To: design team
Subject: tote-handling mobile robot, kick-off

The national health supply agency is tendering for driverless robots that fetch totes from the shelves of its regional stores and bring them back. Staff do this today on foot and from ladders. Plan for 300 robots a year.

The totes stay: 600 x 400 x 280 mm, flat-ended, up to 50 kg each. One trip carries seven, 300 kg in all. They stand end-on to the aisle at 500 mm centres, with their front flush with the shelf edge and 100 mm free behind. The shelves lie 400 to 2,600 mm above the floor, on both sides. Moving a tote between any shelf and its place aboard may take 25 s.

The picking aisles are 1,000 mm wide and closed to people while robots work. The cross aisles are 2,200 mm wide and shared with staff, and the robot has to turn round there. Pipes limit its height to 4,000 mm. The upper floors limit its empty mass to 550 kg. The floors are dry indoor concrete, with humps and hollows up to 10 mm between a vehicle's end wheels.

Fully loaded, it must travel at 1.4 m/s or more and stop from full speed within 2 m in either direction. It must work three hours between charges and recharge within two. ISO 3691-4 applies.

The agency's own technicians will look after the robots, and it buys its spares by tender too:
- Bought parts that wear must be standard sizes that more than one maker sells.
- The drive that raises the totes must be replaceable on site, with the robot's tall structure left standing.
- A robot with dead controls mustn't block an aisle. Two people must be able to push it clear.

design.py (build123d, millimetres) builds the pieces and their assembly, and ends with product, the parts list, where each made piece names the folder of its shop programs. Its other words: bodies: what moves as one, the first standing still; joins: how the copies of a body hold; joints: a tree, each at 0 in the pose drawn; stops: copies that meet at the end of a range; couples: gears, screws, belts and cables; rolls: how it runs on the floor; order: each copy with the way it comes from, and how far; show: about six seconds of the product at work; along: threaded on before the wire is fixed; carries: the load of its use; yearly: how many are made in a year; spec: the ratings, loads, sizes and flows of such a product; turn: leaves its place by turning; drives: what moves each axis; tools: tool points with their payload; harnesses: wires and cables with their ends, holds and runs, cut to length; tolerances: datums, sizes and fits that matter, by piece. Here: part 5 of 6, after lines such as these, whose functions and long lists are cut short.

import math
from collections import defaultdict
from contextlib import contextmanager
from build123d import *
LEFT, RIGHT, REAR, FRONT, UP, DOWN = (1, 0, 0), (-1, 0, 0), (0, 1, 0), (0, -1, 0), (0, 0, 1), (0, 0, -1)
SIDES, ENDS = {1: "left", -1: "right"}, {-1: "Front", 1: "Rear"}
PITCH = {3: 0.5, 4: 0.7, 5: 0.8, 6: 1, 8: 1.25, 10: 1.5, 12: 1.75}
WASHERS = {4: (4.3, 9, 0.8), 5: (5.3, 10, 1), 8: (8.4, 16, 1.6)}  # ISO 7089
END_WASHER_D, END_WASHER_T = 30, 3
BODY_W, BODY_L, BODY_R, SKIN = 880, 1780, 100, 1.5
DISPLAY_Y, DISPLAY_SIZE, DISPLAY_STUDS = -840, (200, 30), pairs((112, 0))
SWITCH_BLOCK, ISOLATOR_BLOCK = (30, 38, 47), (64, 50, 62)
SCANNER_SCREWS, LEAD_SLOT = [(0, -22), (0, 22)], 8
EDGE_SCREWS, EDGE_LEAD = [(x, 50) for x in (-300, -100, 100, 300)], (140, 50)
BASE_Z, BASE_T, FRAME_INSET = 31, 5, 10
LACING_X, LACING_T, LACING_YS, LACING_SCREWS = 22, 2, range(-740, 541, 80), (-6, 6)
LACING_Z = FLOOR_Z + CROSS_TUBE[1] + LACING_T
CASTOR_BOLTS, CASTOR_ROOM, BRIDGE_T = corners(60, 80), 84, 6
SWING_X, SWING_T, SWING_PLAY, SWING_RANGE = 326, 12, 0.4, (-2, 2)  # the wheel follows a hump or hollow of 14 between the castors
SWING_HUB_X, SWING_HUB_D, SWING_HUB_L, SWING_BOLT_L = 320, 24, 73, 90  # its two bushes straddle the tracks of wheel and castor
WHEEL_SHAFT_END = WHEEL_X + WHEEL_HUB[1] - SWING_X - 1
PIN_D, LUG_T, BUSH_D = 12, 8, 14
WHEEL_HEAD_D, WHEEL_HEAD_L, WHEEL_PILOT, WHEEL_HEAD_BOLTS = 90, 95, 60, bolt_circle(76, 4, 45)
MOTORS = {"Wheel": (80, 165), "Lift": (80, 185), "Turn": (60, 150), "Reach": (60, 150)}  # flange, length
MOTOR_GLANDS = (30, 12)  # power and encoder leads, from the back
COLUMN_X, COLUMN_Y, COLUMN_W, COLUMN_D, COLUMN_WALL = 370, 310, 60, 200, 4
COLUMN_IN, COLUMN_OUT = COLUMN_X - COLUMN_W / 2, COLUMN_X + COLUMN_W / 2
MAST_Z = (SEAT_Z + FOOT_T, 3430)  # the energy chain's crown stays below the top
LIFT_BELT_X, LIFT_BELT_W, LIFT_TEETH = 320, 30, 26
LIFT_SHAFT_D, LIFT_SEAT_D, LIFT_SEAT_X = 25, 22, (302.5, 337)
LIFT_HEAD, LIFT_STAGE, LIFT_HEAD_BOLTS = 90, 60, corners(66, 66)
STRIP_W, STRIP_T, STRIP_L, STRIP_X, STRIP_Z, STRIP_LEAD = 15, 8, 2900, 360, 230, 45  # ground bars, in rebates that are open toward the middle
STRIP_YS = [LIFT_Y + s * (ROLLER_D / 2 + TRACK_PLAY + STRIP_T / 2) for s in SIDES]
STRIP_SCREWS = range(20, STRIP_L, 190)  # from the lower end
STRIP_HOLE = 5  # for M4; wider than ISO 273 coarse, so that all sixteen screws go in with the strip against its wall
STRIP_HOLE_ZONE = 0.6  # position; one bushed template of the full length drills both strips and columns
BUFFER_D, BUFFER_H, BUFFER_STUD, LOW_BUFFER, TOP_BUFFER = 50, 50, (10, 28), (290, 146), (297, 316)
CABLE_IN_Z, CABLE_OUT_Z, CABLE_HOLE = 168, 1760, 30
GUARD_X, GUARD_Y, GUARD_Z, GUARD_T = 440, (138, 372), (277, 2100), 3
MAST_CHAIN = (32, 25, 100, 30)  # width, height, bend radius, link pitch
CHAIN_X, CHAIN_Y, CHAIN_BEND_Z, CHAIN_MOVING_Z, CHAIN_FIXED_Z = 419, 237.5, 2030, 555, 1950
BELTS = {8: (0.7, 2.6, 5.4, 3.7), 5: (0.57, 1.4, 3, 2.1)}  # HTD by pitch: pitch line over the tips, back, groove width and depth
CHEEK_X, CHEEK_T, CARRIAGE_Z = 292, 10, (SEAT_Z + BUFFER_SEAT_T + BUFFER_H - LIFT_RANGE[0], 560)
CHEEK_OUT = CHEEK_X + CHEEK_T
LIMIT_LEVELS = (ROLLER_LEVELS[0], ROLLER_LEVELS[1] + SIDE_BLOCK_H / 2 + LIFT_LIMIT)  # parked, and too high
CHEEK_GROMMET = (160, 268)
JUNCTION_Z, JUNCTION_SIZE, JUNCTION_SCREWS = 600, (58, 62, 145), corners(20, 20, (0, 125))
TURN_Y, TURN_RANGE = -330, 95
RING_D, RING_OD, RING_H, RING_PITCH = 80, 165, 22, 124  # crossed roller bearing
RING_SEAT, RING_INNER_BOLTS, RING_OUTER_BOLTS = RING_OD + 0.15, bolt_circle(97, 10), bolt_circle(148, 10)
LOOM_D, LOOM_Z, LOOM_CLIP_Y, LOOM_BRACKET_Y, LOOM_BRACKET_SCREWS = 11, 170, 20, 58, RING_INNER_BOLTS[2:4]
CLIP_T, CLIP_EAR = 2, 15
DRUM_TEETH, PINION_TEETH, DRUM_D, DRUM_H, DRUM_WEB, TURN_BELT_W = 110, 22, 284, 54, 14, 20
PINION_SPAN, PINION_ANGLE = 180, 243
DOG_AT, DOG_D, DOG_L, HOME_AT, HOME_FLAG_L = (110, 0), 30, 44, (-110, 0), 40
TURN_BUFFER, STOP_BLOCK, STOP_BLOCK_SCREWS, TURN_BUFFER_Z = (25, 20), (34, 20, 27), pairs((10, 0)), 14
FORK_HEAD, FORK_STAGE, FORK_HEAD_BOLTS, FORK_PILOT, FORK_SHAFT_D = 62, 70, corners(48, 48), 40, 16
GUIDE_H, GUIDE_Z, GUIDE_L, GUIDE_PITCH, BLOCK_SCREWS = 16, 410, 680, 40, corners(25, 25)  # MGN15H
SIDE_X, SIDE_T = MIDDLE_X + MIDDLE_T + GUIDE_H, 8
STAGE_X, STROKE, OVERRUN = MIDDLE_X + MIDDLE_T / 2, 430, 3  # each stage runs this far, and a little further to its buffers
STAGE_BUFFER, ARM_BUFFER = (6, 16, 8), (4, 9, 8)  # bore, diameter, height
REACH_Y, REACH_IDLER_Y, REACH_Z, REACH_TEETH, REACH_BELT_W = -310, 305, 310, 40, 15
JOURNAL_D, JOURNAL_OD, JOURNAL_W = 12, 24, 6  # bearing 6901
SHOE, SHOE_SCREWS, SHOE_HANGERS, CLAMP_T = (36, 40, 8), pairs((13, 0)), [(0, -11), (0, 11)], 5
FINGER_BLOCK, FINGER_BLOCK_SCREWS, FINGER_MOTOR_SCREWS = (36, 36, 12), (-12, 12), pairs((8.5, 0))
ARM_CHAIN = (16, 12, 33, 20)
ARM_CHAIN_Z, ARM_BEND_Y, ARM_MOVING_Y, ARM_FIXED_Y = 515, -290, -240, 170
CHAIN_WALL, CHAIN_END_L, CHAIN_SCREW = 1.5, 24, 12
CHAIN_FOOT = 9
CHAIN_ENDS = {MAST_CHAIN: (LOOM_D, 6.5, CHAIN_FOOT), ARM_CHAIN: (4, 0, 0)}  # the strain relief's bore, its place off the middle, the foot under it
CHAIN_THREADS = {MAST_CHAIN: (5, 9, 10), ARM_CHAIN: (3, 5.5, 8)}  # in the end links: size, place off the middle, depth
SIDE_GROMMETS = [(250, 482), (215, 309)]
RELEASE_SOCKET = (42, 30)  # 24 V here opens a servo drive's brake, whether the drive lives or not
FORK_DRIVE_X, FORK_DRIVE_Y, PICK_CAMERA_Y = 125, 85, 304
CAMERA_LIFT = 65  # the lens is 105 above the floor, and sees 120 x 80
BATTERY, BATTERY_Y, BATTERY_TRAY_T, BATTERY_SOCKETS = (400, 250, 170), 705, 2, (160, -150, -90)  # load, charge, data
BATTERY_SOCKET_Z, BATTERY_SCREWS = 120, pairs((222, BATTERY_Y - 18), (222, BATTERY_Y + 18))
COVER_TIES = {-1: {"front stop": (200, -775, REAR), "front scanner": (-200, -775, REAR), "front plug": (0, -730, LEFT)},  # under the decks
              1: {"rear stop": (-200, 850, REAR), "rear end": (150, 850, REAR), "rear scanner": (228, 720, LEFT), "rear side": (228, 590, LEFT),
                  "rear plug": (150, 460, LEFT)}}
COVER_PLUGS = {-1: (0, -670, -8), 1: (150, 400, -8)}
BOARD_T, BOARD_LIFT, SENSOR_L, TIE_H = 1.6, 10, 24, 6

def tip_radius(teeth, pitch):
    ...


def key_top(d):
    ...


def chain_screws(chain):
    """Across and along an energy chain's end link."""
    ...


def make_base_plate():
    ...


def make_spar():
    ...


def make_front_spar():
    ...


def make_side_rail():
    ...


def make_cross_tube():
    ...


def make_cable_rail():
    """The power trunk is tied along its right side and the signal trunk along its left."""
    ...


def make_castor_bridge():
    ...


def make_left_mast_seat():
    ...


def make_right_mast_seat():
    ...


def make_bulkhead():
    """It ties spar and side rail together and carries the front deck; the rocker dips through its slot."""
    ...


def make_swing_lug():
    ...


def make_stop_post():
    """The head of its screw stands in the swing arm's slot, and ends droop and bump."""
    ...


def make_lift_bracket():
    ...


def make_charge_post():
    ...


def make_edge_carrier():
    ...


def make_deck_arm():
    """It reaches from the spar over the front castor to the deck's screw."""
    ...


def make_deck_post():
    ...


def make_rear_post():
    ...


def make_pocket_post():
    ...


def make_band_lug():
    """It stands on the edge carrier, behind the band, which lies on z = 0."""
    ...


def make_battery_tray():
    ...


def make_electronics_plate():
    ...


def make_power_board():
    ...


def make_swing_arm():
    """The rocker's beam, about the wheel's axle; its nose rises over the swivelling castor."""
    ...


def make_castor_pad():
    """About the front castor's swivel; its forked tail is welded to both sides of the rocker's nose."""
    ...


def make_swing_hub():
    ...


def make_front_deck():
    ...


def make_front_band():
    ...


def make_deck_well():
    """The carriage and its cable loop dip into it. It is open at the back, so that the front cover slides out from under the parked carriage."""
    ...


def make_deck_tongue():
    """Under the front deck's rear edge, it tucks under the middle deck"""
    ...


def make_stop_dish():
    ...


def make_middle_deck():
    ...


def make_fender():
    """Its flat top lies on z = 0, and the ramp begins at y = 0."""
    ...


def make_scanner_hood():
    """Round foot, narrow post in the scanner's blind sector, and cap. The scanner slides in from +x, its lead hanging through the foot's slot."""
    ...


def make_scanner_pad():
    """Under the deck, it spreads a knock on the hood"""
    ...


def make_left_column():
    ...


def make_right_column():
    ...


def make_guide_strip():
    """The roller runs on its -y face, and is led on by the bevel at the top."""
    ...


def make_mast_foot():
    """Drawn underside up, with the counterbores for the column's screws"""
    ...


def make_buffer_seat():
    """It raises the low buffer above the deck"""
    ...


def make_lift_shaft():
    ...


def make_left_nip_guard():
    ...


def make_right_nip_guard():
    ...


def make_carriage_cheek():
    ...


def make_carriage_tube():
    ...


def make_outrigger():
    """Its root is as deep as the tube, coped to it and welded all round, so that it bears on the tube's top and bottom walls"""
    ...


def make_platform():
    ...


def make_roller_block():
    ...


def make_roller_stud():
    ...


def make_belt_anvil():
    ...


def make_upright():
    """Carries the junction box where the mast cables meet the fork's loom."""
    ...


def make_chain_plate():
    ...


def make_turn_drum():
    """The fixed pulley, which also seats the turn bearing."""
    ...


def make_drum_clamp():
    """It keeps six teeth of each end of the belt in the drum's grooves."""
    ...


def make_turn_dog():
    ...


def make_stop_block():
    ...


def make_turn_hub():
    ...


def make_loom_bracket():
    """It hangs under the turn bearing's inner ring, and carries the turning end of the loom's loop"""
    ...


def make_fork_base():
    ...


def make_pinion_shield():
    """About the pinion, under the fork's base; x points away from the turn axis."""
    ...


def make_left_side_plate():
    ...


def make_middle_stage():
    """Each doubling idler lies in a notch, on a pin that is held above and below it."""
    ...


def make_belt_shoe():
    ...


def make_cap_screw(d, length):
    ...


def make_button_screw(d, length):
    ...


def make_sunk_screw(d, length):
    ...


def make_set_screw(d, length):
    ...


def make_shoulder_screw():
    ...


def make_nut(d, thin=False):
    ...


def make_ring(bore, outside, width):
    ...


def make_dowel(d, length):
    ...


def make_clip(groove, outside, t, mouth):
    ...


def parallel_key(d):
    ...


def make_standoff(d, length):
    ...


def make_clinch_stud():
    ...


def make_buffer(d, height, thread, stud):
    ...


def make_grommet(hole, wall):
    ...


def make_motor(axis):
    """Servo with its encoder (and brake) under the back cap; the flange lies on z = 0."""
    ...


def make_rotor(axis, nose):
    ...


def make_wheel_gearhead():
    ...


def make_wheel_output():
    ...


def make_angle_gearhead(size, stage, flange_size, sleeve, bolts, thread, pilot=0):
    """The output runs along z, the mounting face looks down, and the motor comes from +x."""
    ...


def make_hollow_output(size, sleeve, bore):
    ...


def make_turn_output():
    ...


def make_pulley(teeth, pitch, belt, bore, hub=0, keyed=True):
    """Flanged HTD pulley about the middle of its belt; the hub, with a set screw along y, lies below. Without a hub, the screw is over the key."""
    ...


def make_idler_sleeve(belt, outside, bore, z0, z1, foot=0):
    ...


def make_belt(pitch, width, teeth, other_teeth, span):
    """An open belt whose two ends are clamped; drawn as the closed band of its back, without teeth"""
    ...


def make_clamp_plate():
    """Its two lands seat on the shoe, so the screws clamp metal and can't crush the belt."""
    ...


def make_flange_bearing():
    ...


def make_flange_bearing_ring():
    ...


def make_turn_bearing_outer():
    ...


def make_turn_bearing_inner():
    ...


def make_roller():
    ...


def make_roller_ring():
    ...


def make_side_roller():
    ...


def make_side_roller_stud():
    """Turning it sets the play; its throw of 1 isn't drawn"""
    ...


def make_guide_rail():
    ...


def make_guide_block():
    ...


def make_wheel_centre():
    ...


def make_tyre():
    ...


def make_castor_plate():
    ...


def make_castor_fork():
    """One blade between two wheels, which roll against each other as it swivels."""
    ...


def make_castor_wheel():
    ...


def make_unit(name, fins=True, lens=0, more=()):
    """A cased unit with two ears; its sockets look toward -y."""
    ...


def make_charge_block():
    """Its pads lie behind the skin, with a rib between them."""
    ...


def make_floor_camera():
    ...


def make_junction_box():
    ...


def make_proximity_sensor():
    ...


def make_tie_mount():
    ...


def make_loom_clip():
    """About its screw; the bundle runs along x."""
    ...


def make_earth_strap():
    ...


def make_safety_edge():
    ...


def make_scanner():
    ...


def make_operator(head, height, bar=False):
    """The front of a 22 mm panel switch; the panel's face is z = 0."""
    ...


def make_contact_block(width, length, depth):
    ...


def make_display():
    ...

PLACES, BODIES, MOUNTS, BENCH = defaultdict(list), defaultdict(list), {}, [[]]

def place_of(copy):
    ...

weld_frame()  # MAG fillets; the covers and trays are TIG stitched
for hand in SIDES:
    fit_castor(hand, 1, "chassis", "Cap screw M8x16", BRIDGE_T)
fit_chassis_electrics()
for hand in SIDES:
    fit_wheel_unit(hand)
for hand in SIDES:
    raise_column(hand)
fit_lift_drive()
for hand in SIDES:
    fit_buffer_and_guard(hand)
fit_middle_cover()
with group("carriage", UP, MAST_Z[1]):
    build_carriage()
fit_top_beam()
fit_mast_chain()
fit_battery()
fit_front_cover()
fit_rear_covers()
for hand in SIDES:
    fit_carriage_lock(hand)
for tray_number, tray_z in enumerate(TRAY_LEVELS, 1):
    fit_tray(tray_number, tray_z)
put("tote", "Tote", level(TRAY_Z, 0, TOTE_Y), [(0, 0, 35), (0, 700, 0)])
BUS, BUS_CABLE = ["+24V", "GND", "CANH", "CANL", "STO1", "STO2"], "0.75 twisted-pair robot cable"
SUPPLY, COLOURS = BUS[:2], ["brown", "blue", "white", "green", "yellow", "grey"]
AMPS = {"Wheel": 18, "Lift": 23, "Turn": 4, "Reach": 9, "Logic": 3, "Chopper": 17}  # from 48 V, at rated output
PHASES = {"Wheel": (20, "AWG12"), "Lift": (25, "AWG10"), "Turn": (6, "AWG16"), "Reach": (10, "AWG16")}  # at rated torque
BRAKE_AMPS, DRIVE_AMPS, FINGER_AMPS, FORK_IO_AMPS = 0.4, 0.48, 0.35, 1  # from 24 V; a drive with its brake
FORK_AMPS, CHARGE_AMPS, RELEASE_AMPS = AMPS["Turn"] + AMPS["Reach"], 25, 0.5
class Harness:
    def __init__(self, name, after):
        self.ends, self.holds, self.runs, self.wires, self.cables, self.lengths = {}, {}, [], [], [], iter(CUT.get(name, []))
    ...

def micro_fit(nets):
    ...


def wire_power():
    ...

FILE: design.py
def wire_motor(name, motor, drive, after, power_way, encoder_way):
    (size, length), (amps, gauge) = MOTORS[motor.split()[0]], PHASES[motor.split()[0]]
    h, (plug, thin) = Harness(name, after), ("Powerpole 2x3", "AWG18") if size > 60 else ("Mega-Fit 2x3", gauge)
    for end, z in zip(("motor", "encoder"), MOTOR_GLANDS):
        if end == "encoder":
            h = Harness(f"{name} encoder", after)
        h.end(end, motor, "lead", (size / 2 + 6, 0, z - length), LEFT, REAR, pitch=1.5)
        if end == "motor":
            h.run(end, *power_way, h.socket("drive", drive, 0, plug), cover="braid")
            poles = [("U", gauge, "brown", amps), ("V", gauge, "black", amps), ("W", gauge, "grey", amps), ("FRAME", gauge, "green", 0),
                     ("BRAKE+", thin, "red", BRAKE_AMPS), ("BRAKE-", thin, "blue", BRAKE_AMPS)]
            h.wires += [[net, f"motor.{k}", f"drive.{k}", f"{wire} silicone {colour}", load] for k, (net, wire, colour, load) in enumerate(poles, 1)]
        else:
            h.run(end, *encoder_way, h.socket("drive", drive, 1, "Micro-Fit 2x2"))
            h.cable(end, "drive", ["+5V", "GND", "DATA+", "DATA-"], "0.14 screened cable")


def cover_devices(s):
    k = 1 + (s > 0)
    devices = {"scanner": ([*SUPPLY, f"OSSD{k}A", f"OSSD{k}B", "CANH", "CANL"], "0.14 twisted-pair cable"),
               "stop": (["TEST_A", f"STOP{k}A", "TEST_B", f"STOP{k}B"], "0.14 cable")}
    return devices if s > 0 else {**devices, "display": (BUS[:4], "0.14 twisted-pair cable")}


def cover_plug(h, s, out, **words):
    pins = [net for nets, _ in cover_devices(s).values() for net in nets]
    return h.end("cover", f"{ENDS[s]} deck-1", micro_fit(pins), COVER_PLUGS[s], (0, out, 0), LEFT, **words)


def wire_cover(s):
    """Each end cover is wired on the bench, and parts from the chassis at one plug."""
    k, end = 1 + (s > 0), ENDS[s].lower()
    h = Harness(f"{ENDS[s]} cover", f"@{end} scanner")
    for name in COVER_TIES[s]:
        h.tie(name, 8)
    h.run(cover_plug(h, s, s, mates=f"{ENDS[s]} signals.cover"), f"{end} plug")
    h.end("scanner", f"Scanner-{k}", "lead", (0, 0, 0), DOWN)
    h.end("stop", f"Stop button contacts-{k}", "ferrule", (s * 15, 0, -36), (s, 0, 0), REAR, pitch=6)
    if s < 0:
        h.run("front plug", (-50, -775, 140), "front scanner", (-270, -790, 130), (-330, -805, 122), "scanner")
        h.run("front plug", (50, -775, 140), "front stop", (262, -790, 128), (300, -805, 88), "stop")
        h.run("front plug", h.end("display", "Display-1", "JST XH 4", (0, DISPLAY_SIZE[1] / 2, -11), REAR, LEFT))
    else:
        h.run("rear plug", "rear side", "rear scanner", (260, 780, 205), (325, 800, 195), "scanner")
        h.run("rear scanner", (215, 825, 220), "rear end", "rear stop", (-260, 840, 195), (-295, 808, 160), "stop")
    for name, (nets, kind) in cover_devices(s).items():
        h.cable(name, "cover", nets, kind)
    h.ends["cover"]["fitted_in_place"] = True


class SignalHarness(Harness):
    """From the safety controller toward one end of the chassis: its safety edge, and a lead that lets its cover be held 250 off."""

    def __init__(self, s, first, last, d, sockets):
        super().__init__(f"{ENDS[s]} signals", "Lift buffer-2")
        self.s, self.rail, self.sockets, k = s, self.trunk(1, first, last, d), iter(sockets), 1 + (s > 0)
        self.root = self.rail[first if s < 0 else last]
        self.run(*([self.root, (60, -790, 95), (110, -720, 105), (85, -625, 125), (20, -615, 138)] if s < 0 else
                   [self.rail[300], (70, 360, 100), (180, 410, 110), (205, 385, 170), (170, 340, 210)]),
                 cover_plug(self, s, -s, mates=f"{ENDS[s]} cover.cover"))
        self.run(*([self.root, (60, -810, 60)] if s < 0 else [self.root, (-75, 530, 92), (-215, 560, 110), self.tie("tail", 4), (-225, 760, 70), (-190, 845, 50)]),
                 self.end("edge", f"Safety edge-{k}", "JST XH 2", (EDGE_LEAD[0], FRAME_INSET - BODY_L / 2, EDGE_LEAD[1]), REAR, LEFT), cover="braid")
        for nets, kind in cover_devices(s).values():
            self.device("cover", nets, kind)
        self.device("edge", [f"EDGE{k}", "GND"])

    def device(self, name, nets, kind="0.14 cable", amps=0.2):
        k = next(self.sockets)
        plug = self.socket(f"X{k + 1}", "Safety controller-1", k, micro_fit(nets))
        self.run(plug, self.rail[min((y for y in self.rail if (y - self.ends[plug]["at"][1]) * self.s > 55), key=lambda y: y * self.s)])
        self.cable(plug, name, nets, kind, amps)
        self.ends[plug]["fitted_in_place"] = self.ends[name].get("by") == "lead"


def wire_brake_release(h, rear):
    h.run(rear, (110, 490, 105), (235, 545, 160), h.hold("bridge", (290, 550, 145), (2, 0, -1)), cover="braid")
    h.run("bridge", h.end("release", "Brake release contacts-1", "ferrule", (0, 0, -SWITCH_BLOCK[2]), DOWN, REAR, pitch=6))
    h.device("release", ["TEST_B", "NOT_RELEASED"])
    h.run("bridge", h.socket("converter", "Release converter-1", 0, "Micro-Fit 2x3"))
    h.run(h.rail[300], (-40, 345, 125), (-185, 350, 115), h.port("Power", "J13"))
    h.wire("+48V_AUX", "J13.1", "release.3", "AWG20", RELEASE_AMPS)
    h.wire("+48V_RELEASE", "release.4", "converter.1", "AWG20", RELEASE_AMPS)
    h.wire("GND", "J13.2", "converter.2", "AWG20", RELEASE_AMPS)
    x, z = RELEASE_SOCKET
    for k, (s, side) in enumerate(SIDES.items(), 1):
        brake = h.end(f"{side} brake", f"Servo drive-{k}", "Micro-Fit 2x1", (x, 0, z), FRONT, LEFT, keyed="coding ribs")
        h.run(h.rail[-180 if s > 0 else -100], brake)
        h.pair("+24V_RELEASE", brake, "converter", "AWG20", BRAKE_AMPS, (2 * k + 1, 2 * k + 2))

def wire_signals():
    h = SignalHarness(-1, *LACING_YS[:2], 10, [19, 8, 18, 7, 17])
    h.run(h.root, (85, -785, 65), h.tie("nose", 4), h.socket("sounder", "Sounder-1", 0, "Micro-Fit 2x1"))
    h.device("sounder", ["SOUNDER", "GND"])

    h = SignalHarness(1, -420, 460, 17, [10, 1, 11, 2, 12, 3, 4, 13, 5, 15, 16, 14])
    rail, rear = h.rail, h.hold(h.root, (LACING_X, 460, LACING_Z + 4), REAR, tie="Cable rail-1")  # the trunk is thinner here
    h.run(rail[-340], h.socket("left drive", "Servo drive-1", 4, micro_fit(BUS)))
    h.device("left drive", BUS, BUS_CABLE, 5 * DRIVE_AMPS + FORK_IO_AMPS)
    h.run(h.socket("right drive", "Servo drive-2", 4, micro_fit(BUS)), (-20, -150, 104), rail[-100])
    h.run(rail[300], h.socket("lift drive", "Servo drive-3", 4, micro_fit(BUS)))
    h.bus("right drive", "lift drive", 3)
    h.run(rear, (110, 515, 100), (250, 565, 158), h.end("reset", "Reset button contacts-1", "ferrule", (-15, 0, -36), RIGHT, REAR, pitch=6), cover="braid")
    h.device("reset", ["+24V", "RESET"])
    h.run(rail[380], (-25, 440, 100), h.socket("coil", "Contactor-1", 0, "Micro-Fit 2x2"))
    h.device("coil", ["COIL", "GND", "TEST_A", "MIRROR"])
    h.run(rail[300], (-40, 355, 115), (-200, 335, 105), h.port("Power", "J11"))
    h.device("J11", ["PRECHARGE", "GND"])
    h.run(rear, (-70, 510, 110), h.end("battery", "Battery-1", "Micro-Fit 2x2", (BATTERY_SOCKETS[2], -BATTERY[1] / 2, BATTERY_SOCKET_Z), FRONT, LEFT,
                                       after="@battery strap"))
    h.device("battery", ["WAKE", *BUS[1:4]], "0.14 twisted-pair cable")
    h.run(rail[300], (-40, 372, 112), (-200, 372, 160), h.hold("column", (-290, 322, CABLE_IN_Z), (-3, -1, 0)))
    for k, (name, z) in enumerate(zip(("low limit", "high limit"), LIMIT_LEVELS), 1):
        h.run("column", *into_column(-1, z - 45), h.end(name, f"Proximity sensor-{k}", "lead", (0, 0, SENSOR_L), UP))
        h.device(name, [*SUPPLY, f"LIMIT{k}"])
    h.run("column", *into_column(-1, MAST_Z[1] - 90), h.end("beacon", "Beacon-1", "M8 3", (0, 0, -12), DOWN))
    h.device("beacon", ["BEACON", "GND"])
    h.run(h.socket("radio", "Computer-1", 3, "SMA"), (-40, -525, 95), rail[-420])
    h.run(rail[220], (90, 320, 105), (240, 350, 160), *into_column(1, MAST_Z[1] - 90), h.end("aerial", "Aerial-1", "SMA", (0, 0, -12), DOWN))
    h.cables.append({"kind": "coax", "d": 5, "from": "radio", "to": "aerial"})
    wire_brake_release(h, rear)

    h = Harness("Wheel bus", "Earth strap-1")
    h.run(h.socket("left", "Servo drive-1", 3, micro_fit(BUS)), (0, -200, 64), h.socket("right", "Servo drive-2", 3, micro_fit(BUS)))
    h.bus("left", "right", 4)
    h = Harness("Network", "Earth strap-1")
    h.run(h.socket("controller", "Safety controller-1", 9, "RJ45"), (0, -596, 66), h.socket("computer", "Computer-1", 1, "RJ45"))
    h.cables.append({"kind": "Cat6", "d": 5.5, "from": "controller", "to": "computer"})
    h = Harness("Floor camera", "Earth strap-1")
    h.run(h.end("camera", "Floor camera-1", "lead", (-18, -28, 24), FRONT), h.tie("plate", 4.5), (-58, -470, 60), h.socket("computer", "Computer-1", 4, "USB-A"))
    h.cables.append({"kind": "USB cable", "d": 4.5, "from": "camera", "to": "computer", "amps": 0.9})


def into_column(s, top):
    """Through the grommet, and up the middle chamber."""
    return [(s * (COLUMN_IN - 15), COLUMN_Y, CABLE_IN_Z), (s * (COLUMN_IN + 12), COLUMN_Y, CABLE_IN_Z + 2), (s * (COLUMN_X + 14), COLUMN_Y, CABLE_IN_Z + 45),
            (s * (COLUMN_X + 14), COLUMN_Y, top)]


def chain_hold(h, name, copy, aside=0):
    plane = Plane(Pos(aside, 0) * place_of(copy))
    return h.hold(name, tuple(plane.from_local_coords((0, CHAIN_END_L / 2, 0))), tuple(-plane.y_dir), by=copy)


def chain_length(chain, *strands):
    return round(sum(strands) + math.pi * chain[2] + CHAIN_END_L)


def junction(h, x):
    """Its power plug and its bus plug."""
    return [h.end(name, "Junction box-1", plug, (x, JUNCTION_SIZE[1] - y, 0), DOWN, LEFT, keyed="coding ribs")
            for name, plug, y in (("power", "XT60", 28), ("bus", micro_fit(BUS), 11))]


def wire_mast():
    h = Harness("Mast", "Mast chain-1")
    h.hold("spar", (215, 362, 160), LEFT)
    h.run(h.port("Power", "J6"), (-85, 290, 118), (0, 345, 118), (120, 362, 140), "spar")
    h.run(h.socket("lift drive", "Servo drive-3", 3, micro_fit(BUS)), (85, 372, 95), (130, 366, 150), "spar")
    fixed, moving = (chain_hold(h, name, f"Mast chain end-{k}", CHAIN_ENDS[MAST_CHAIN][1]) for k, name in enumerate(("fixed end", "moving end"), 1))
    h.run("spar", (270, 345, 165), *into_column(1, CABLE_OUT_Z - 60), (COLUMN_OUT - 2, COLUMN_Y, CABLE_OUT_Z), (CHAIN_X, 320, CABLE_OUT_Z + 45), fixed)
    h.runs.append({"via": [fixed, chain_length(MAST_CHAIN, CHAIN_BEND_Z - CHAIN_MOVING_Z, CHAIN_BEND_Z - CHAIN_FIXED_Z), moving], "chain": True})
    for plug in junction(h, 15):
        h.run(moving, (385, 158, 475), plug, cover="braid")
        h.ends[plug]["fitted_in_place"] = True
    h.pair("+48V_FORK", "J6", "power", "AWG14", FORK_AMPS)
    h.bus("lift drive", "bus", 2)


def on_fork(*points):
    return [(x, TURN_Y + y, z) for x, y, z in points]


def wire_fork():
    """Under the platform the loom lies in a loop round the turn axis, which opens and closes as the fork turns: it bends, and doesn't twist."""
    h = Harness("Loom", "@loom bracket")
    for plug in junction(h, -12):
        h.run(plug, h.tie("cheek", LOOM_D))
    for k, name in enumerate(("fixed clip", "turning clip"), 1):
        clip = Plane(place_of(f"Loom clip-{k}"))
        h.hold(name, tuple(clip.from_local_coords((0, CLIP_EAR, LOOM_D / 2 + CLIP_T))), tuple(clip.x_dir), by=f"Loom clip-{k}")
    h.run("cheek", (332, 160, 330), (CHEEK_OUT, *CHEEK_GROMMET), h.tie("tube", LOOM_D), (150, 115, 258), h.tie("root", LOOM_D),
          h.tie("outrigger", LOOM_D), "fixed clip", *on_fork(*[(x, y, LOOM_Z) for x, y in ((125, -65), (40, -118), (-55, -85), (-85, -5), (-50, 55))]),
          "turning clip", *on_fork((40, 55, 172), (48, 12, 180), (12, -14, 202), (0, -16, 240), (0, 0, 278), (0, 35, 294)), h.tie("fork", LOOM_D), cover="braid")
    h.run("fork", *on_fork((0, 150, 330)), h.port("Fork", "J1"))
    h.bus("bus", "J1", 2)
    h.run("fork", *on_fork((-35, 130, 290)), h.socket("drive", "Fork drive-2", 3, "XT60"))
    h.pair("+48V_FORK", "power", "drive", "AWG14", FORK_AMPS)
    h = Harness("Turn feeder", "Tote sensor-1")
    h.run(h.socket("reach", "Fork drive-2", 2, "XT60"), *on_fork((0, FORK_DRIVE_Y, 310)), h.socket("turn", "Fork drive-1", 2, "XT60"))
    h.pair("+48V_FORK", "reach", "turn", "AWG14", AMPS["Turn"])

    wire_motor("Turn motor", "Turn motor-1", "Fork drive-1", "Tote sensor-1", on_fork((100, -40, 322), (62, 75, 324)), on_fork((150, -50, 300), (70, 50, 312)))
    wire_motor("Reach motor", "Reach motor-1", "Fork drive-2", "Tote sensor-1", on_fork((-62, -60, 322), (-62, 5, 315)), on_fork((-72, -35, 298), (-62, 30, 297)))
    io, drive_bus = ["+24V_IO", "GND"], ["+24V_DRIVES", *BUS[1:]]
    for name, port, copy, k, nets, way in (("Turn bus", "J2", "Fork drive-1", 4, drive_bus, [(44, 140, 330), (48, 65, 318)]),
                                           ("Reach bus", "J3", "Fork drive-2", 4, drive_bus, [(-55, 150, 328)]),
                                           ("Pick camera", "J4", "Pick camera-1", 0, io + BUS[2:4], [(0, 252, 322)])):
        h = Harness(name, "Tote sensor-1")
        h.run(h.port("Fork", port), *on_fork(*way), h.socket("unit", copy, k, micro_fit(nets)))
        h.cable(port, "unit", nets, "0.14 twisted-pair cable")
    for net, port, copy, at, out, way in (("TOTE", "J7", "Tote sensor-1", (-10, 0, 45), RIGHT, [(65, 250, 330)]),
                                          ("HOME", "J8", "Proximity sensor-3", (0, 0, SENSOR_L), UP, [(-95, 20, 330), (-35, 140, 332)]),
                                          ("MOUTH", "J11", "Tote sensor-2", (0, -10, 45), FRONT, [(68, 285, 330), (42, 245, 334)]),
                                          ("PLACE", "J12", "Place sensor-1", (0, -8, 25), FRONT, [(-78, 248, 326)])):
        h = Harness(f"{net.title()} sensor", "Place sensor-1")
        h.run(h.port("Fork", port), *on_fork(*way[::-1]), h.end("sensor", copy, "lead", at, out))
        h.cable(port, "sensor", [*io, net])

    for k, (s, side) in enumerate(SIDES.items(), 1):
        h = Harness(f"{side.title()} finger", "Tote sensor-1")
        (y1, z1), (y0, z0) = SIDE_GROMMETS
        port, x = h.port("Fork", f"J{4 + k}"), s * (SIDE_X + SIDE_T / 2)
        fixed, moving = chain_hold(h, "fixed end", f"Arm chain end-{2 * k - 1}"), chain_hold(h, "moving end", f"Arm chain end-{2 * k}")
        h.run(port, *on_fork((s * 90, y0, 322)), h.tie(f"{side} base", 4), *on_fork((s * 225, y0, z0), (x, y0, z0)), h.tie(f"{side} side", 4),
              *on_fork((x, y1, z1)), fixed)
        h.runs.append({"via": [fixed, chain_length(ARM_CHAIN, ARM_FIXED_Y - ARM_BEND_Y, ARM_MOVING_Y - ARM_BEND_Y), moving], "chain": True})
        h.run(moving, *on_fork((s * STAGE_X, ARM_MOVING_Y + 2 * CHAIN_END_L, ARM_CHAIN_Z + ARM_CHAIN[2])),
              *[h.tie(f"{side} {name}", 4) for name in ("heel", "waist", "toe")],
              h.end("servo", f"Finger servo-{k}", "JST XH 4", (0, 0, -72), DOWN, REAR))
        h.cable(port, "servo", [*io, f"CMD_{side.upper()}", f"END_{side.upper()}"], "0.14 robot cable", FINGER_AMPS)
        if s > 0:
            h.run(h.port("Fork", "J10"), *on_fork((70, 218, 332)), "left base")
            h.run("left side", *on_fork((SIDE_X + 16, 190, 500)), h.tie("sensor toe", 4), h.tie("sensor heel", 4),
                  h.end("arms in", "Proximity sensor-4", "lead", (0, 0, SENSOR_L), UP))
            h.cable("J10", "arms in", [*io, "ARMS_IN"])


wire_power()
wire_motor("Left motor", "Wheel motor-1", "Servo drive-1", "Lift buffer-2", [(82, -105, 92)], [(62, -125, 98)])
wire_motor("Right motor", "Wheel motor-2", "Servo drive-2", "Lift buffer-2", [(-96, -150, 104), (-68, -230, 95)], [(-72, -160, 96)])
wire_motor("Lift motor", "Lift motor-1", "Servo drive-3", "Lift buffer-2", [(85, 495, 150), (70, 462, 90)], [(105, 515, 165), (95, 455, 140), (70, 432, 95)])
for cover_end in ENDS:
    wire_cover(cover_end)
wire_signals()
wire_mast()
wire_fork()


# ---------------------------------------------------------------- Parts list

def made(name, material, finish, **words):
    return {name: {"folder": name.lower().replace(" ", "_"), "material": material, "finish": finish, **words}}


def all_made(names, material, finish):
    return {name: made(name, material, finish)[name] for name in names.split(", ")}


def bought(what, material, finish, grams, *threads, **words):
    return {"bought": what, "material": material, "finish": finish, "grams": grams, **({"threads": sum(threads, [])} if threads else {}), **words}


def thread(d, z0, z1, points=((0, 0),), on=Plane.XY, male=False, pitch=None):
    return [{"male": male, "d": d, "pitch": pitch or PITCH[d], "from": tuple(on.from_local_coords((x, y, z0))), "to": tuple(on.from_local_coords((x, y, z1)))}
            for x, y in points]


def geared_servo(axis, what, grams, mounting, *output):
    motor, rotor, head, shaft = grams
    return {f"{axis} motor": bought(what, "aluminium", "black paint", motor), f"{axis} rotor": bought(what, "steel", "steel", rotor),
            f"{axis} gearhead": bought(what, "steel", "aluminium", head, mounting), f"{axis} output": bought(what, "steel", "ground steel", shaft, *output)}


def panel_switch(name, what, colour, grams):
    return {name: bought(what, "PA6", colour + " plastic", 30, thread(22, 0, -12, male=True, pitch=1.5)),
            name + " contacts": bought(what, "PA6", "dark grey plastic", grams, thread(22, -SKIN, -13, pitch=1.5))}


def two_rings(name, other, what, finish, outer, inner, *threads):
    return {name: bought(what, "aluminium" if finish == "aluminium" else "bearing steel", finish, outer),
            f"{name} {other}": bought(what, "bearing steel", "ground steel", inner, *threads)}


STEEL, SHEET, ALLOY, BENT_ALLOY, PROFILE = "mild steel S235", "steel DC01", "aluminium 6061-T6", "aluminium 5052-H32", "aluminium 6063-T6"
STRONG_STEEL = "structural steel S355"
GREY, DARK, BLACK, SILVER = "#8e9094 paint", "#3d4148 paint", "#16181c paint", "anodised aluminium"
BLACK_ANODISED = "#1c1e22 anodised"
SCREW_STANDARDS = {"Cap": "ISO4762", "Button": "ISO7380", "Sunk": "ISO10642", "Set": "ISO4026"}
CASTOR = "twin-wheel swivel castor for driverless vehicles, tapped plate 104 x 84, 2 x 75 x 25 polyurethane, 400 kg at 6 km/h"
DRIVE_WHEEL = "drive wheel 200 x 50, polyurethane on cast iron, keyed bore 22, 800 kg"
TYRED_ROLLER = "stud track roller 35 x 20 with a cast polyamide tyre, eccentric 1, M12 x 1.5, 2 kN"
GUIDE = "profile rail miniature 15, 680 long, with two long carriages, 6.37 kN"
MAST_CARRIER, ARM_CARRIER = "energy chain 25 x 32, R100, with end links", "energy chain 12 x 16, R33, with end links"
PIECES = {
    **all_made("Base plate, Spar, Front spar, Side rail, Cross tube, Castor bridge, Left mast seat, Right mast seat, Swing lug, Bulkhead, "
               "Stop post, Lift bracket, Charge post, Edge carrier, Band lug, Pocket post, "
               "Deck arm, Deck post, Rear post, Battery tray, Carriage tube, Carriage cheek, Outrigger, Platform, Roller block, Belt anvil, "
               "Tray pad", STEEL, BLACK),
    **all_made("Mast foot, Idler yoke, Belt jaw, Finger, Reach bracket, Carriage lock", STEEL, "zinc steel"),
    **all_made("Swing arm, Swing hub, Castor pad", STRONG_STEEL, "zinc steel"),
    **made("Scanner hood", STRONG_STEEL, BLACK),
    **all_made("Battery strap, Cable rail, Chain anchor, Chain plate, Chain shelf, Chain carrier, Loom bracket", SHEET, "zinc steel"),
    **all_made("Front deck, Front band, Deck well, Stop dish, Middle deck, Fender, Rear deck, Rear band, Left mast cap, Right mast cap, Switch pocket, "
               "Scanner pad, Deck tongue", SHEET, GREY),
    **all_made("Skirt, Upright", SHEET, DARK),
    **all_made("Pinion shield, Left nip guard, Right nip guard", SHEET, BLACK),
    **all_made("Tray, Tray cheek, Tray back, Tray stop, Tray rib, Tray stiffener", SHEET, BLACK),  # the trays' coat is a dissipative one
    **all_made("Roller stud, Lift shaft", "steel C45", "blackened steel"),
    **all_made("Left column, Right column, Tray beam, Pusher, Guard cap", PROFILE, SILVER),
    **all_made("Electronics plate, Buffer post, Buffer seat, Turn drum, Turn hub, Fork base, Middle stage, Belt shoe, Finger block, Finger shoulder, Bed post, "
               "Turn dog, Stop block, Drum clamp", ALLOY, SILVER),
    **all_made("Left side plate, Right side plate, Left inner arm, Right inner arm, Arm rib", ALLOY, BLACK_ANODISED),
    **all_made("Top beam, Chain guard, Bed", BENT_ALLOY, SILVER),
    **all_made("Left wear strip, Right wear strip, Pusher pad", "HDPE", "white plastic"),
    **all_made("Power board, Fork board", "FR4", "green"),
    **made("Housing", BENT_ALLOY, DARK),
    **made("Rating plate", BENT_ALLOY, BLACK_ANODISED),
    **made("Reach shaft", "steel C45", "zinc steel"),
    **made("Guide strip", "wear steel 450 HB", "ground steel"),
    **{name: {"bought": f"{SCREW_STANDARDS[name.split()[0]]} {name.split()[2]}"} for name in PLACES if " screw M" in name},
    **{f"Nut M{d}": {"bought": f"ISO4032 M{d}"} for d in (4, 5, 8, 10, 14)},
    **{f"Washer M{d}": {"bought": f"ISO7089 M{d}"} for d in WASHERS},
    "Sensor nut": {"bought": "ISO4035 M12x1"},
    "Roller nut": {"bought": "ISO4032 M12x1.5"},
    "Lock washer": bought("spring lock washer M8, DIN 127 B, 8.1 x 14.8 x 2", "spring steel", "zinc steel", 2),
    "Swing bolt": bought("shoulder screw ISO 7379 12 x 90, M10", "steel", "blackened steel", 105, thread(10, -SWING_BOLT_L, -SWING_BOLT_L - 16, male=True)),
    **geared_servo("Wheel", "planetary gearbox 20:1 with servo motor 48 V 750 W, brake and encoder", (2600, 900, 2200, 1000),
                   thread(6, 0, -12, WHEEL_HEAD_BOLTS), thread(8, WHEEL_SHAFT_END, WHEEL_SHAFT_END - 18)),
    **geared_servo("Lift", "right-angle hollow-shaft gearbox 20:1 with servo motor 48 V 1000 W, 4 N m brake and multi-turn encoder", (3100, 1100, 4200, 1100),
                   thread(8, -LIFT_HEAD / 2, 14 - LIFT_HEAD / 2, LIFT_HEAD_BOLTS)),
    **geared_servo("Turn", "right-angle gearbox 25:1 with servo motor 48 V 400 W, brake and absolute encoder", (1300, 450, 1400, 500),
                   thread(5, -FORK_HEAD / 2, 14 - FORK_HEAD / 2, FORK_HEAD_BOLTS)),
    **geared_servo("Reach", "right-angle hollow-shaft gearbox 20:1 with servo motor 48 V 400 W, brake and multi-turn encoder", (1300, 450, 1400, 350),
                   thread(5, -FORK_HEAD / 2, 14 - FORK_HEAD / 2, FORK_HEAD_BOLTS)),
    "Finger servo": bought("geared servo 25 mm, 24 V 8 W, 200:1, with driver and end sensing", "steel", "steel", 130, thread(3, 0, -6, FINGER_MOTOR_SCREWS)),
    "Finger shaft": bought("geared servo 25 mm, 24 V 8 W, 200:1, with driver and end sensing", "steel", "ground steel", 10),
    "Wheel centre": bought(DRIVE_WHEEL, "cast iron", "dark grey paint", 3300),
    "Tyre": bought(DRIVE_WHEEL, "polyurethane", "#c0282a plastic", 520),
    "Castor plate": bought(CASTOR, "steel", "zinc steel", 620, thread(8, 0, -8, CASTOR_BOLTS)),
    "Castor fork": bought(CASTOR, "steel", "zinc steel", 480),
    "Castor wheel": bought(CASTOR, "polyurethane", "#c0282a plastic", 350),
    "Swing bush": bought("wrapped bush 12 x 14 x 12, PTFE lined", "bronze", "bronze", 4),
    "Roller circlip": bought("external circlip DIN 471 15 x 1", "spring steel", "blackened steel", 1, flexible=True),
    "Foot dowel": {"bought": "ISO2338 10x32"},
    "Idler pin": bought("hardened dowel pin ISO 8734 5 x 40", "bearing steel", "ground steel", 6),
    "Stage buffer": bought("polyurethane buffer ring 6 x 16 x 8 on a steel sleeve", "polyurethane", "black rubber", 3),
    "Arm buffer": bought("polyurethane buffer ring 4 x 9 x 8 on a steel sleeve", "polyurethane", "black rubber", 1),
    "Loom clip": bought("rubber-lined cable clamp DIN 3016, 11 x 15", "steel", "zinc steel", 8),
    "End washer": bought("shaft end washer 8.4 x 30 x 3", "steel", "zinc steel", 15),
    "Gearhead key": bought("parallel key DIN 6885 A 8 x 7 x 56", "steel", "steel", 24),
    "Pulley key": bought("parallel key DIN 6885 A 6 x 6 x 28", "steel", "steel", 8),
    "Reach key": bought("parallel key DIN 6885 A 5 x 5 x 22", "steel", "steel", 4),
    "Clinch stud": {"bought": "STUD M4x10"},
    **{name: bought(f"hexagon standoff M{d} x {length}, male-female", "steel", "zinc steel", grams, thread(d, 0, -6, male=True), thread(d, length, length - 8))
       for name, d, length, grams in (("Board standoff", 3, BOARD_LIFT, 2), ("Plate standoff", 5, 10, 4), ("Home flag", 5, HOME_FLAG_L, 17),
                                      ("Camera standoff", 4, CAMERA_LIFT, 21), ("Guard standoff", 4, GUARD_X - GUARD_T - COLUMN_OUT, 12))},
    "Slot nut": bought("slot nut M8 for 8 mm slots", "steel", "zinc steel", 16, thread(8, 2, -6)),
    "Gusset": bought("die-cast profile gusset 60 x 60 x 36", "aluminium", "aluminium", 85),
    "Lift buffer": bought("rubber buffer 50 x 50, stud M10 x 28, 160 N/mm", "rubber", "black rubber", 160, thread(BUFFER_STUD[0], 0, -BUFFER_STUD[1], male=True)),
    "Turn buffer": bought("rubber buffer 25 x 20, stud M6", "rubber", "black rubber", 22, thread(6, 0, -18, male=True)),
    "Column grommet": bought("rubber grommet, hole 30, wall 4", "rubber", "black rubber", 2),
    "Cheek grommet": bought("rubber grommet, hole 26, wall 10", "rubber", "black rubber", 3),
    "Arm grommet": bought("rubber grommet, hole 20, wall 8", "rubber", "black rubber", 2),
    "Flange bearing": bought("oval flanged bearing unit UCFL205, shaft 25", "cast iron", "dark green paint", 520),
    "Flange bearing ring": bought("oval flanged bearing unit UCFL205, shaft 25", "bearing steel", "ground steel", 130, thread(5, -16.8, -12.5, [(0, 31.5)], Plane.XZ)),
    **two_rings("Turn bearing", "ring", "bolted crossed roller bearing 80 x 165 x 22, static 50.9 kN", "ground steel", 1479, 1121, thread(5, RING_H, 0, RING_INNER_BOLTS)),
    "Side roller": bought(TYRED_ROLLER, "PA6", "white plastic", 35),
    "Side roller stud": bought(TYRED_ROLLER, "bearing steel", "ground steel", 70, thread(12, -12, -25, male=True, pitch=1.5)),
    **two_rings("Lift idler", "sleeve", "toothed idler HTD 8M, 26 teeth, 30 mm belt, on two ball bearings", "aluminium", 260, 90),
    **two_rings("Reach idler", "sleeve", "toothed idler HTD 5M, 40 teeth, 15 mm belt, on two ball bearings", "aluminium", 160, 50),
    **two_rings("Doubling idler", "sleeve", "toothed idler HTD 5M, 14 teeth, 15 mm belt, on needle bearings", "brass", 30, 12),
    **two_rings("Roller", "ring", "sealed track roller bearing LR202 with a thick outer ring, 15 x 40 x 11, 6.5 kN", "ground steel", 50, 20),
    **{name: {"bought": "BEARING 6901"} for name in ("Shaft bearing", "Shaft bearing ring")},
    "Lift pulley": bought("timing pulley HTD 8M, 26 teeth, 30 mm belt, bore 22, keyway", "steel", "blackened steel", 740,
                          thread(5, tip_radius(LIFT_TEETH, 8) - BELTS[8][3], key_top(LIFT_SEAT_D), on=Plane.YZ)),
    "Turn pinion": bought("timing pulley HTD 8M, 22 teeth, 20 mm belt, bore 16, keyway", "steel", "blackened steel", 430,
                          thread(5, -16, -8, [(0, -TURN_BELT_W / 2 - 7.5)], Plane.XZ)),
    "Reach pulley": bought("timing pulley HTD 5M, 40 teeth, 15 mm belt, bore 16, keyway", "aluminium", "aluminium", 165,
                           thread(5, -16, -8, [(0, -REACH_BELT_W / 2 - 7.5)], Plane.XZ)),
    "Lift belt": bought("timing belt HTD 8M, 30 wide, steel cord, open, 6568 long", "polyurethane", "black rubber", 1290),
    "Turn belt": bought("timing belt HTD 8M, 20 wide, steel cord, open, 960 long", "polyurethane", "light grey plastic", 125),
    "Reach belt": bought("timing belt HTD 5M, 15 wide, steel cord, open, 1430 long", "polyurethane", "black rubber", 95),
    "Doubling belt": bought("timing belt HTD 5M, 15 wide, steel cord, open, 1355 long", "polyurethane", "black rubber", 90),
    "Clamp plate": bought("toothed clamp plate HTD 5M with lands, 15 mm belt", "aluminium", "aluminium", 20, thread(4, -BELTS[5][1], CLAMP_T, SHOE_SCREWS)),
    "Guide rail": bought(GUIDE, "bearing steel", "ground steel", 720),
    "Guide block": bought(GUIDE, "bearing steel", "ground steel", 92, thread(3, GUIDE_H, GUIDE_H - 5, BLOCK_SCREWS)),
    "Mast chain": bought(MAST_CARRIER, "PA6", "black plastic", 750, flexible=True),
    "Mast chain end": bought(MAST_CARRIER, "PA6", "black plastic", 15,
                             thread(5, 0, CHAIN_THREADS[MAST_CHAIN][2], chain_screws(MAST_CHAIN), Plane.XY.offset(-MAST_CHAIN[1] / 2 - CHAIN_FOOT))),
    "Arm chain": bought(ARM_CARRIER, "PA6", "black plastic", 70, flexible=True),
    "Arm chain end": bought(ARM_CARRIER, "PA6", "black plastic", 4, thread(3, -ARM_CHAIN[1] / 2, 8 - ARM_CHAIN[1] / 2, chain_screws(ARM_CHAIN))),
    "Battery": bought("LiFePO4 battery pack 48 V 40 Ah with protection board, thermistors, switched charge port and 100 A fuse, 80 A without end", "steel", "#24407a paint", 22000),
    "Battery pad": bought("self-adhesive EPDM foam strip 50 x 5", "foam", "black rubber", 12),
    "Charge block": bought("charging contact block, 2 poles, 60 V 30 A", "PA6", "black plastic", 350),
    "Servo drive": bought("servo drive 48 V 30 A, 60 A peak, with CAN, safe torque off and brake output", "aluminium", BLACK_ANODISED, 650),
    "Fork drive": bought("servo drive 48 V 12 A, 24 A peak, with CAN, safe torque off and brake output", "aluminium", BLACK_ANODISED, 260),
    "Safety controller": bought("vehicle safety controller 24 V 8 W, two channels, with terminated CAN", "aluminium", "yellow paint", 1300),
    "Computer": bought("fanless computer 24 V 25 W with inertial unit and 5 GHz radio", "aluminium", "aluminium", 1400),
    "Converter": bought("DC/DC converter 48 V to 24 V 200 W", "aluminium", "aluminium", 520),
    "Release converter": bought("DC/DC converter 48 V to 24 V 30 W, proof against short circuits", "aluminium", "aluminium", 120),
    "Charge fuse": bought("covered fuse block, 2 poles with screw terminals, with two blade fuses 30 A 58 V", "PA6", "black plastic", 70),
    "Contactor": bought("DC contactor 80 V 100 A, coil 24 V 3 W with suppressor and mirror contact", "PA6", "dark grey plastic", 420),
    "Brake chopper": bought("brake chopper 57 V with 3.3 ohm resistor and thermal cut-out, 1 kW for 10 s", "aluminium", "aluminium", 750),
    "Sounder": bought("warning sounder 24 V 2 W", "ABS", "black plastic", 90),
    "Floor camera": bought("floor code reader with ring light, USB, 5 V 4 W", "aluminium", BLACK_ANODISED, 220),
    "Pick camera": bought("code reading camera with lamp, 24 V 5 W, CAN", "aluminium", BLACK_ANODISED, 200),
    "Tote sensor": bought("photoelectric sensor 24 V, PNP", "ABS", "black plastic", 35),
    "Place sensor": bought("time-of-flight sensor 24 V, PNP, switching distance set to 450, on a tilting foot", "ABS", "black plastic", 60),
    "Proximity sensor": bought("inductive sensor M12 x 1, range 4 mm, 24 V, PNP", "brass", "chrome", 18, thread(12, 0, SENSOR_L, male=True, pitch=1)),
    "Junction box": bought("junction box with plug sockets, 60 V 20 A", "aluminium", "black paint", 380, thread(4, 0, -7, JUNCTION_SCREWS, Plane.XZ)),
    "Scanner": bought("safety laser scanner 270 degrees, 24 V 4 W", "PC", "black plastic", 250, thread(4, 0, 8, SCANNER_SCREWS)),
    "Safety edge": bought("pressure-sensitive safety edge 39 x 16 on a tapped carrier, formed to order", "rubber EPDM", "black rubber", 900,
                          thread(5, BODY_L / 2 - FRAME_INSET, BODY_L / 2 - FRAME_INSET + 7, EDGE_SCREWS, Plane.XZ)),
    "Tie mount": bought("cable tie mount 24 x 24 on acrylic foam tape", "PA6", "black plastic", 2),
    "Earth strap": bought("static discharge strap, 24 wide", "copper", "black rubber", 15),
    "Display": bought("status display 200 x 30, 24 V 2 W", "PC", "black plastic", 130),
    "Beacon": bought("LED beacon 24 V 2 W with a socket in its M16 stem", "PC", "orange plastic", 60, thread(16, 0, -12, male=True, pitch=1.5)),
    "Aerial": bought("5 GHz stub aerial, stem M16", "ABS", "black plastic", 50, thread(16, 0, -12, male=True, pitch=1.5)),
    **panel_switch("Stop button", "emergency stop, 40 mm mushroom on a 22 mm stem, with screw-on contact block, 2 NC", "red", 45),
    **panel_switch("Isolator", "rotary isolator 22 mm, 2 poles, 60 V 100 A", "black", 320),
    **panel_switch("Reset button", "push button 22 mm, 1 NO", "blue", 25),
    **panel_switch("Brake release", "selector switch 22 mm, 2 positions, maintained, 1 NO + 1 NC, 60 V 2 A", "black", 35),
    "Tote": bought("conductive tote 600 x 400 x 280", "PP", "black plastic", 2600, prop=True),
}


def strip_hole_tolerances(datums, d, points):
    return {"general": "ISO 2768-mK", "datums": datums, "features": [{"at": p, "d": d, "position": STRIP_HOLE_ZONE} for p in points]}


# Datums: the face that seats on the rebate's floor, the one against its wall, and the lower end
REBATE_X, REBATE_YS = STRIP_X - COLUMN_X, [y - COLUMN_Y for y in STRIP_YS]
TOLERANCES = {
    "Guide strip": strip_hole_tolerances([(STRIP_W / 2, 0, STRIP_L / 2), (0, STRIP_T / 2, STRIP_L / 2), (0, 0, 0)],
                                         STRIP_HOLE, [(0, 0, z) for z in STRIP_SCREWS]),
    **{f"{side.title()} column": strip_hole_tolerances(
        [(s * REBATE_X, REBATE_YS[0], STRIP_Z), (s * (REBATE_X - STRIP_W / 2), REBATE_YS[0] + STRIP_T / 2, STRIP_Z), (s * (COLUMN_W - COLUMN_WALL) / 2, 0, MAST_Z[0])],
        4, [(s * (REBATE_X + 4), y, STRIP_Z + z) for y in REBATE_YS for z in STRIP_SCREWS]) for s, side in SIDES.items()},
}


def copies(name, piece):
    return [place * piece for place in PLACES[name]]


if __name__ == "__main__":
    assembly = Compound(children=[
        *copies("Base plate", make_base_plate()),  # Base plate
        *copies("Spar", make_spar()),  # Spar
        *copies("Front spar", make_front_spar()),  # Front spar
        *copies("Cross tube", make_cross_tube()),  # Cross tube
        *copies("Swing lug", make_swing_lug()),  # Swing lug
        *copies("Bulkhead", make_bulkhead()),  # Bulkhead
        *copies("Stop post", make_stop_post()),  # Stop post
        *copies("Side rail", make_side_rail()),  # Side rail
        *copies("Castor bridge", make_castor_bridge()),  # Castor bridge
        *copies("Deck arm", make_deck_arm()),  # Deck arm
        *copies("Left mast seat", make_left_mast_seat()),  # Left mast seat
        *copies("Right mast seat", make_right_mast_seat()),  # Right mast seat
        *copies("Edge carrier", make_edge_carrier()),  # Edge carrier
        *copies("Deck post", make_deck_post()),  # Deck post
        *copies("Rear post", make_rear_post()),  # Rear post
        *copies("Pocket post", make_pocket_post()),  # Pocket post
        *copies("Band lug", make_band_lug()),  # Band lug
        *copies("Lift bracket", make_lift_bracket()),  # Lift bracket
        *copies("Charge post", make_charge_post()),  # Charge post
        *copies("Battery tray", make_battery_tray()),  # Battery tray
        *copies("Castor plate", make_castor_plate()),  # Castor plate
        *copies("Castor fork", make_castor_fork()),  # Castor fork
        *copies("Castor wheel", make_castor_wheel()),  # Castor wheel
        *copies("Cap screw M8x16", make_cap_screw(8, 16)),  # Cap screw M8x16
        *copies("Safety edge", make_safety_edge()),  # Safety edge
        *copies("Button screw M5x8", make_button_screw(5, 8)),  # Button screw M5x8
        *copies("Plate standoff", make_standoff(5, 10)),  # Plate standoff
        *copies("Electronics plate", make_electronics_plate()),  # Electronics plate
        *copies("Button screw M5x10", make_button_screw(5, 10)),  # Button screw M5x10
        *copies("Servo drive", make_unit("Servo drive", more=[RELEASE_SOCKET])),  # Servo drive
        *copies("Cap screw M4x8", make_cap_screw(4, 8)),  # Cap screw M4x8
        *copies("Safety controller", make_unit("Safety controller")),  # Safety controller
        *copies("Converter", make_unit("Converter")),  # Converter
        *copies("Computer", make_unit("Computer")),  # Computer
        *copies("Contactor", make_unit("Contactor", fins=False)),  # Contactor
        *copies("Brake chopper", make_unit("Brake chopper")),  # Brake chopper
        *copies("Sounder", make_unit("Sounder", fins=False, lens=36)),  # Sounder
        *copies("Release converter", make_unit("Release converter")),  # Release converter
        *copies("Charge fuse", make_unit("Charge fuse", fins=False)),  # Charge fuse
        *copies("Board standoff", make_standoff(3, BOARD_LIFT)),  # Board standoff
        *copies("Power board", make_power_board()),  # Power board
        *copies("Button screw M3x6", make_button_screw(3, 6)),  # Button screw M3x6
        *copies("Floor camera", make_floor_camera()),  # Floor camera
        *copies("Camera standoff", make_standoff(4, CAMERA_LIFT)),  # Camera standoff
        *copies("Cable rail", make_cable_rail()),  # Cable rail
        *copies("Tie mount", make_tie_mount()),  # Tie mount
        *copies("Earth strap", make_earth_strap()),  # Earth strap
        *copies("Charge block", make_charge_block()),  # Charge block
        *copies("Cap screw M5x16", make_cap_screw(5, 16)),  # Cap screw M5x16
        *copies("Swing arm", make_swing_arm()),  # Swing arm
        *copies("Castor pad", make_castor_pad()),  # Castor pad
        *copies("Swing hub", make_swing_hub()),  # Swing hub
        *copies("Swing bush", make_ring(PIN_D + 0.02, BUSH_D, SWING_T)),  # Swing bush
        *copies("Wheel motor", make_motor("Wheel")),  # Wheel motor
        *copies("Wheel rotor", make_rotor("Wheel", WHEEL_HEAD_L - 36)),  # Wheel rotor
        *copies("Wheel gearhead", make_wheel_gearhead()),  # Wheel gearhead
        *copies("Wheel output", make_wheel_output()),  # Wheel output
        *copies("Cap screw M6x20", make_cap_screw(6, 20)),  # Cap screw M6x20
        *copies("Wheel centre", make_wheel_centre()),  # Wheel centre
        *copies("Tyre", make_tyre()),  # Tyre
        *copies("End washer", make_ring(8.4, END_WASHER_D, END_WASHER_T)),  # End washer
        *copies("Lock washer", make_ring(8.1, 14.8, 2)),  # Lock washer
        *copies("Button screw M8x20", make_button_screw(8, 20)),  # Button screw M8x20
        *copies("Swing bolt", make_shoulder_screw()),  # Swing bolt
        *copies("Nut M10", make_nut(10)),  # Nut M10
        *copies("Cap screw M12x16", make_cap_screw(12, 16)),  # Cap screw M12x16
        *copies("Lift motor", make_motor("Lift")),  # Lift motor
        *copies("Lift rotor", make_rotor("Lift", LIFT_STAGE + 24.8)),  # Lift rotor
        *copies("Lift gearhead", make_angle_gearhead(LIFT_HEAD, LIFT_STAGE, MOTORS["Lift"][0], 40, LIFT_HEAD_BOLTS, 8)),  # Lift gearhead

        *copies("Lift output", make_hollow_output(LIFT_HEAD, 40, LIFT_SHAFT_D)),  # Lift output
        *copies("Cap screw M8x20", make_cap_screw(8, 20)),  # Cap screw M8x20
        *copies("Lift shaft", make_lift_shaft()),  # Lift shaft
        *copies("Gearhead key", parallel_key(LIFT_SHAFT_D)),  # Gearhead key
        *copies("Flange bearing", make_flange_bearing()),  # Flange bearing
        *copies("Flange bearing ring", make_flange_bearing_ring()),  # Flange bearing ring
        *copies("Cap screw M14x35", make_cap_screw(14, 35)),  # Cap screw M14x35
        *copies("Nut M14", make_nut(14)),  # Nut M14
        *copies("Set screw M5x6", make_set_screw(5, 6)),  # Set screw M5x6
        *copies("Set screw M5x12", make_set_screw(5, 12)),  # Set screw M5x12
        *copies("Pulley key", parallel_key(LIFT_SEAT_D)),  # Pulley key
        *copies("Lift pulley", make_pulley(LIFT_TEETH, 8, LIFT_BELT_W, LIFT_SEAT_D)),  # Lift pulley
        *copies("Left column", make_left_column()),  # Left column
        *copies("Mast foot", make_mast_foot()),  # Mast foot
        *copies("Cap screw M10x30", make_cap_screw(10, 30)),  # Cap screw M10x30
        *copies("Guide strip", make_guide_strip()),  # Guide strip
        *copies("Column grommet", make_grommet(CABLE_HOLE, COLUMN_WALL)),  # Column grommet
        *copies("Foot dowel", make_dowel(10, 32)),  # Foot dowel
        *copies("Cap screw M12x35", make_cap_screw(12, 35)),  # Cap screw M12x35
        *copies("Lift buffer", make_buffer(BUFFER_D, BUFFER_H, *BUFFER_STUD)),  # Lift buffer
        *copies("Buffer seat", make_buffer_seat()),  # Buffer seat
        *copies("Right column", make_right_column()),  # Right column
        *copies("Proximity sensor", make_proximity_sensor()),  # Proximity sensor
        *copies("Left nip guard", make_left_nip_guard()),  # Left nip guard
        *copies("Right nip guard", make_right_nip_guard()),  # Right nip guard
        *copies("Middle deck", make_middle_deck()),  # Middle deck
        *copies("Fender", make_fender()),  # Fender
        *copies("Front deck", make_front_deck()),  # Front deck
        *copies("Front band", make_front_band()),  # Front band
        *copies("Deck well", make_deck_well()),  # Deck well
        *copies("Deck tongue", make_deck_tongue()),  # Deck tongue
        *copies("Stop dish", make_stop_dish()),  # Stop dish
        *copies("Scanner pad", make_scanner_pad()),  # Scanner pad
        *copies("Clinch stud", make_clinch_stud()),  # Clinch stud
        *copies("Display", make_display()),  # Display
        *copies("Nut M4", make_nut(4)),  # Nut M4
        *copies("Stop button", make_operator(40, 39)),  # Stop button
        *copies("Stop button contacts", make_contact_block(*SWITCH_BLOCK)),  # Stop button contacts
        *copies("Scanner hood", make_scanner_hood()),  # Scanner hood
        *copies("Scanner", make_scanner()),  # Scanner
        *copies("Button screw M4x16", make_button_screw(4, 16)),  # Button screw M4x16
        *copies("Carriage tube", make_carriage_tube()),  # Carriage tube
        *copies("Outrigger", make_outrigger()),  # Outrigger
        *copies("Platform", make_platform()),  # Platform
        *copies("Carriage cheek", make_carriage_cheek()),  # Carriage cheek
        *copies("Belt anvil", make_belt_anvil()),  # Belt anvil
        *copies("Roller block", make_roller_block()),  # Roller block
        *copies("Roller stud", make_roller_stud()),  # Roller stud
        *copies("Button screw M8x16", make_button_screw(8, 16)),  # Button screw M8x16
        *copies("Roller", make_roller()),  # Roller
        *copies("Roller ring", make_roller_ring()),  # Roller ring
        *copies("Roller circlip", make_clip(14.3, 18.5, 1, 2)),  # Roller circlip
        *copies("Side roller", make_side_roller()),  # Side roller
        *copies("Side roller stud", make_side_roller_stud()),  # Side roller stud
        *copies("Roller nut", make_nut(12)),  # Roller nut
        *copies("Cheek grommet", make_grommet(26, CHEEK_T)),  # Cheek grommet
        *copies("Loom clip", make_loom_clip()),  # Loom clip
        *copies("Loom bracket", make_loom_bracket()),  # Loom bracket
        *copies("Upright", make_upright()),  # Upright
        *copies("Cap screw M6x12", make_cap_screw(6, 12)),  # Cap screw M6x12
        *copies("Junction box", make_junction_box()),  # Junction box
        *copies("Button screw M4x8", make_button_screw(4, 8)),  # Button screw M4x8
        *copies("Chain plate", make_chain_plate()),  # Chain plate
        *copies("Nut M5", make_nut(5)),  # Nut M5
        *copies("Fork base", make_fork_base()),  # Fork base
        *copies("Turn motor", make_motor("Turn")),  # Turn motor
        *copies("Turn rotor", make_rotor("Turn", FORK_STAGE + 17.8)),  # Turn rotor
        *copies("Turn gearhead", make_angle_gearhead(FORK_HEAD, FORK_STAGE, MOTORS["Turn"][0], 26, FORK_HEAD_BOLTS, 5, FORK_PILOT)),  # Turn gearhead
        *copies("Turn output", make_turn_output()),  # Turn output
        *copies("Washer M5", make_ring(*WASHERS[5])),  # Washer M5
        *copies("Cap screw M5x20", make_cap_screw(5, 20)),  # Cap screw M5x20
        *copies("Turn pinion", make_pulley(PINION_TEETH, 8, TURN_BELT_W, FORK_SHAFT_D, 32)),  # Turn pinion
        *copies("Turn dog", make_turn_dog()),  # Turn dog
        *copies("Cap screw M10x25", make_cap_screw(10, 25)),  # Cap screw M10x25
        *copies("Sensor nut", make_nut(12, thin=True)),  # Sensor nut
        *copies("Turn drum", make_turn_drum()),  # Turn drum
        *copies("Turn bearing", make_turn_bearing_outer()),  # Turn bearing
        *copies("Turn bearing ring", make_turn_bearing_inner()),  # Turn bearing ring
        *copies("Cap screw M5x30", make_cap_screw(5, 30)),  # Cap screw M5x30
        *copies("Stop block", make_stop_block()),  # Stop block
        *copies("Turn buffer", make_buffer(*TURN_BUFFER, 6, 18)),  # Turn buffer
        *copies("Cap screw M6x40", make_cap_screw(6, 40)),  # Cap screw M6x40
        *copies("Home flag", make_standoff(5, HOME_FLAG_L)),  # Home flag
        *copies("Turn hub", make_turn_hub()),  # Turn hub
        *copies("Cap screw M5x50", make_cap_screw(5, 50)),  # Cap screw M5x50
        *copies("Turn belt", make_belt(8, TURN_BELT_W, DRUM_TEETH, PINION_TEETH, PINION_SPAN)),  # Turn belt
        *copies("Drum clamp", make_drum_clamp()),  # Drum clamp
        *copies("Pinion shield", make_pinion_shield()),  # Pinion shield
        *copies("Left side plate", make_left_side_plate()),  # Left side plate
        *copies("Shaft bearing", make_ring(15.9, JOURNAL_OD, JOURNAL_W)),  # Shaft bearing
        *copies("Shaft bearing ring", make_ring(JOURNAL_D, 15.8, JOURNAL_W)),  # Shaft bearing ring
        *copies("Stage buffer", make_ring(*STAGE_BUFFER)),  # Stage buffer
        *copies("Button screw M6x16", make_button_screw(6, 16)),  # Button screw M6x16
        *copies("Arm grommet", make_grommet(20, SIDE_T)),  # Arm grommet
        *copies("Reach idler", make_pulley(REACH_TEETH, 5, REACH_BELT_W, 18, keyed=False)),  # Reach idler
        *copies("Reach idler sleeve", make_idler_sleeve(REACH_BELT_W, 18, 8.2, STAGE_X - SIDE_X, 12, foot=24)),  # Reach idler sleeve
        *copies("Cap screw M8x50", make_cap_screw(8, 50)),  # Cap screw M8x50
        *copies("Washer M8", make_ring(*WASHERS[8])),  # Washer M8
        *copies("Nut M8", make_nut(8)),  # Nut M8
        *copies("Middle stage", make_middle_stage()),  # Middle stage
        *copies("Belt shoe", make_belt_shoe()),  # Belt shoe
        *copies("Sunk screw M4x16", make_sunk_screw(4, 16)),  # Sunk screw M4x16
        *copies("Reach belt", make_belt(5, REACH_BELT_W, REACH_TEETH, REACH_TEETH, REACH_IDLER_Y - REACH_Y)),  # Reach belt
        *copies("Clamp plate", make_clamp_plate()),  # Clamp plate
        *copies("Cap screw M4x14", make_cap_screw(4, 14)),  # Cap screw M4x14
        *copies("Guide rail", make_guide_rail()),  # Guide rail
        *copies("Guide block", make_guide_block()),  # Guide block
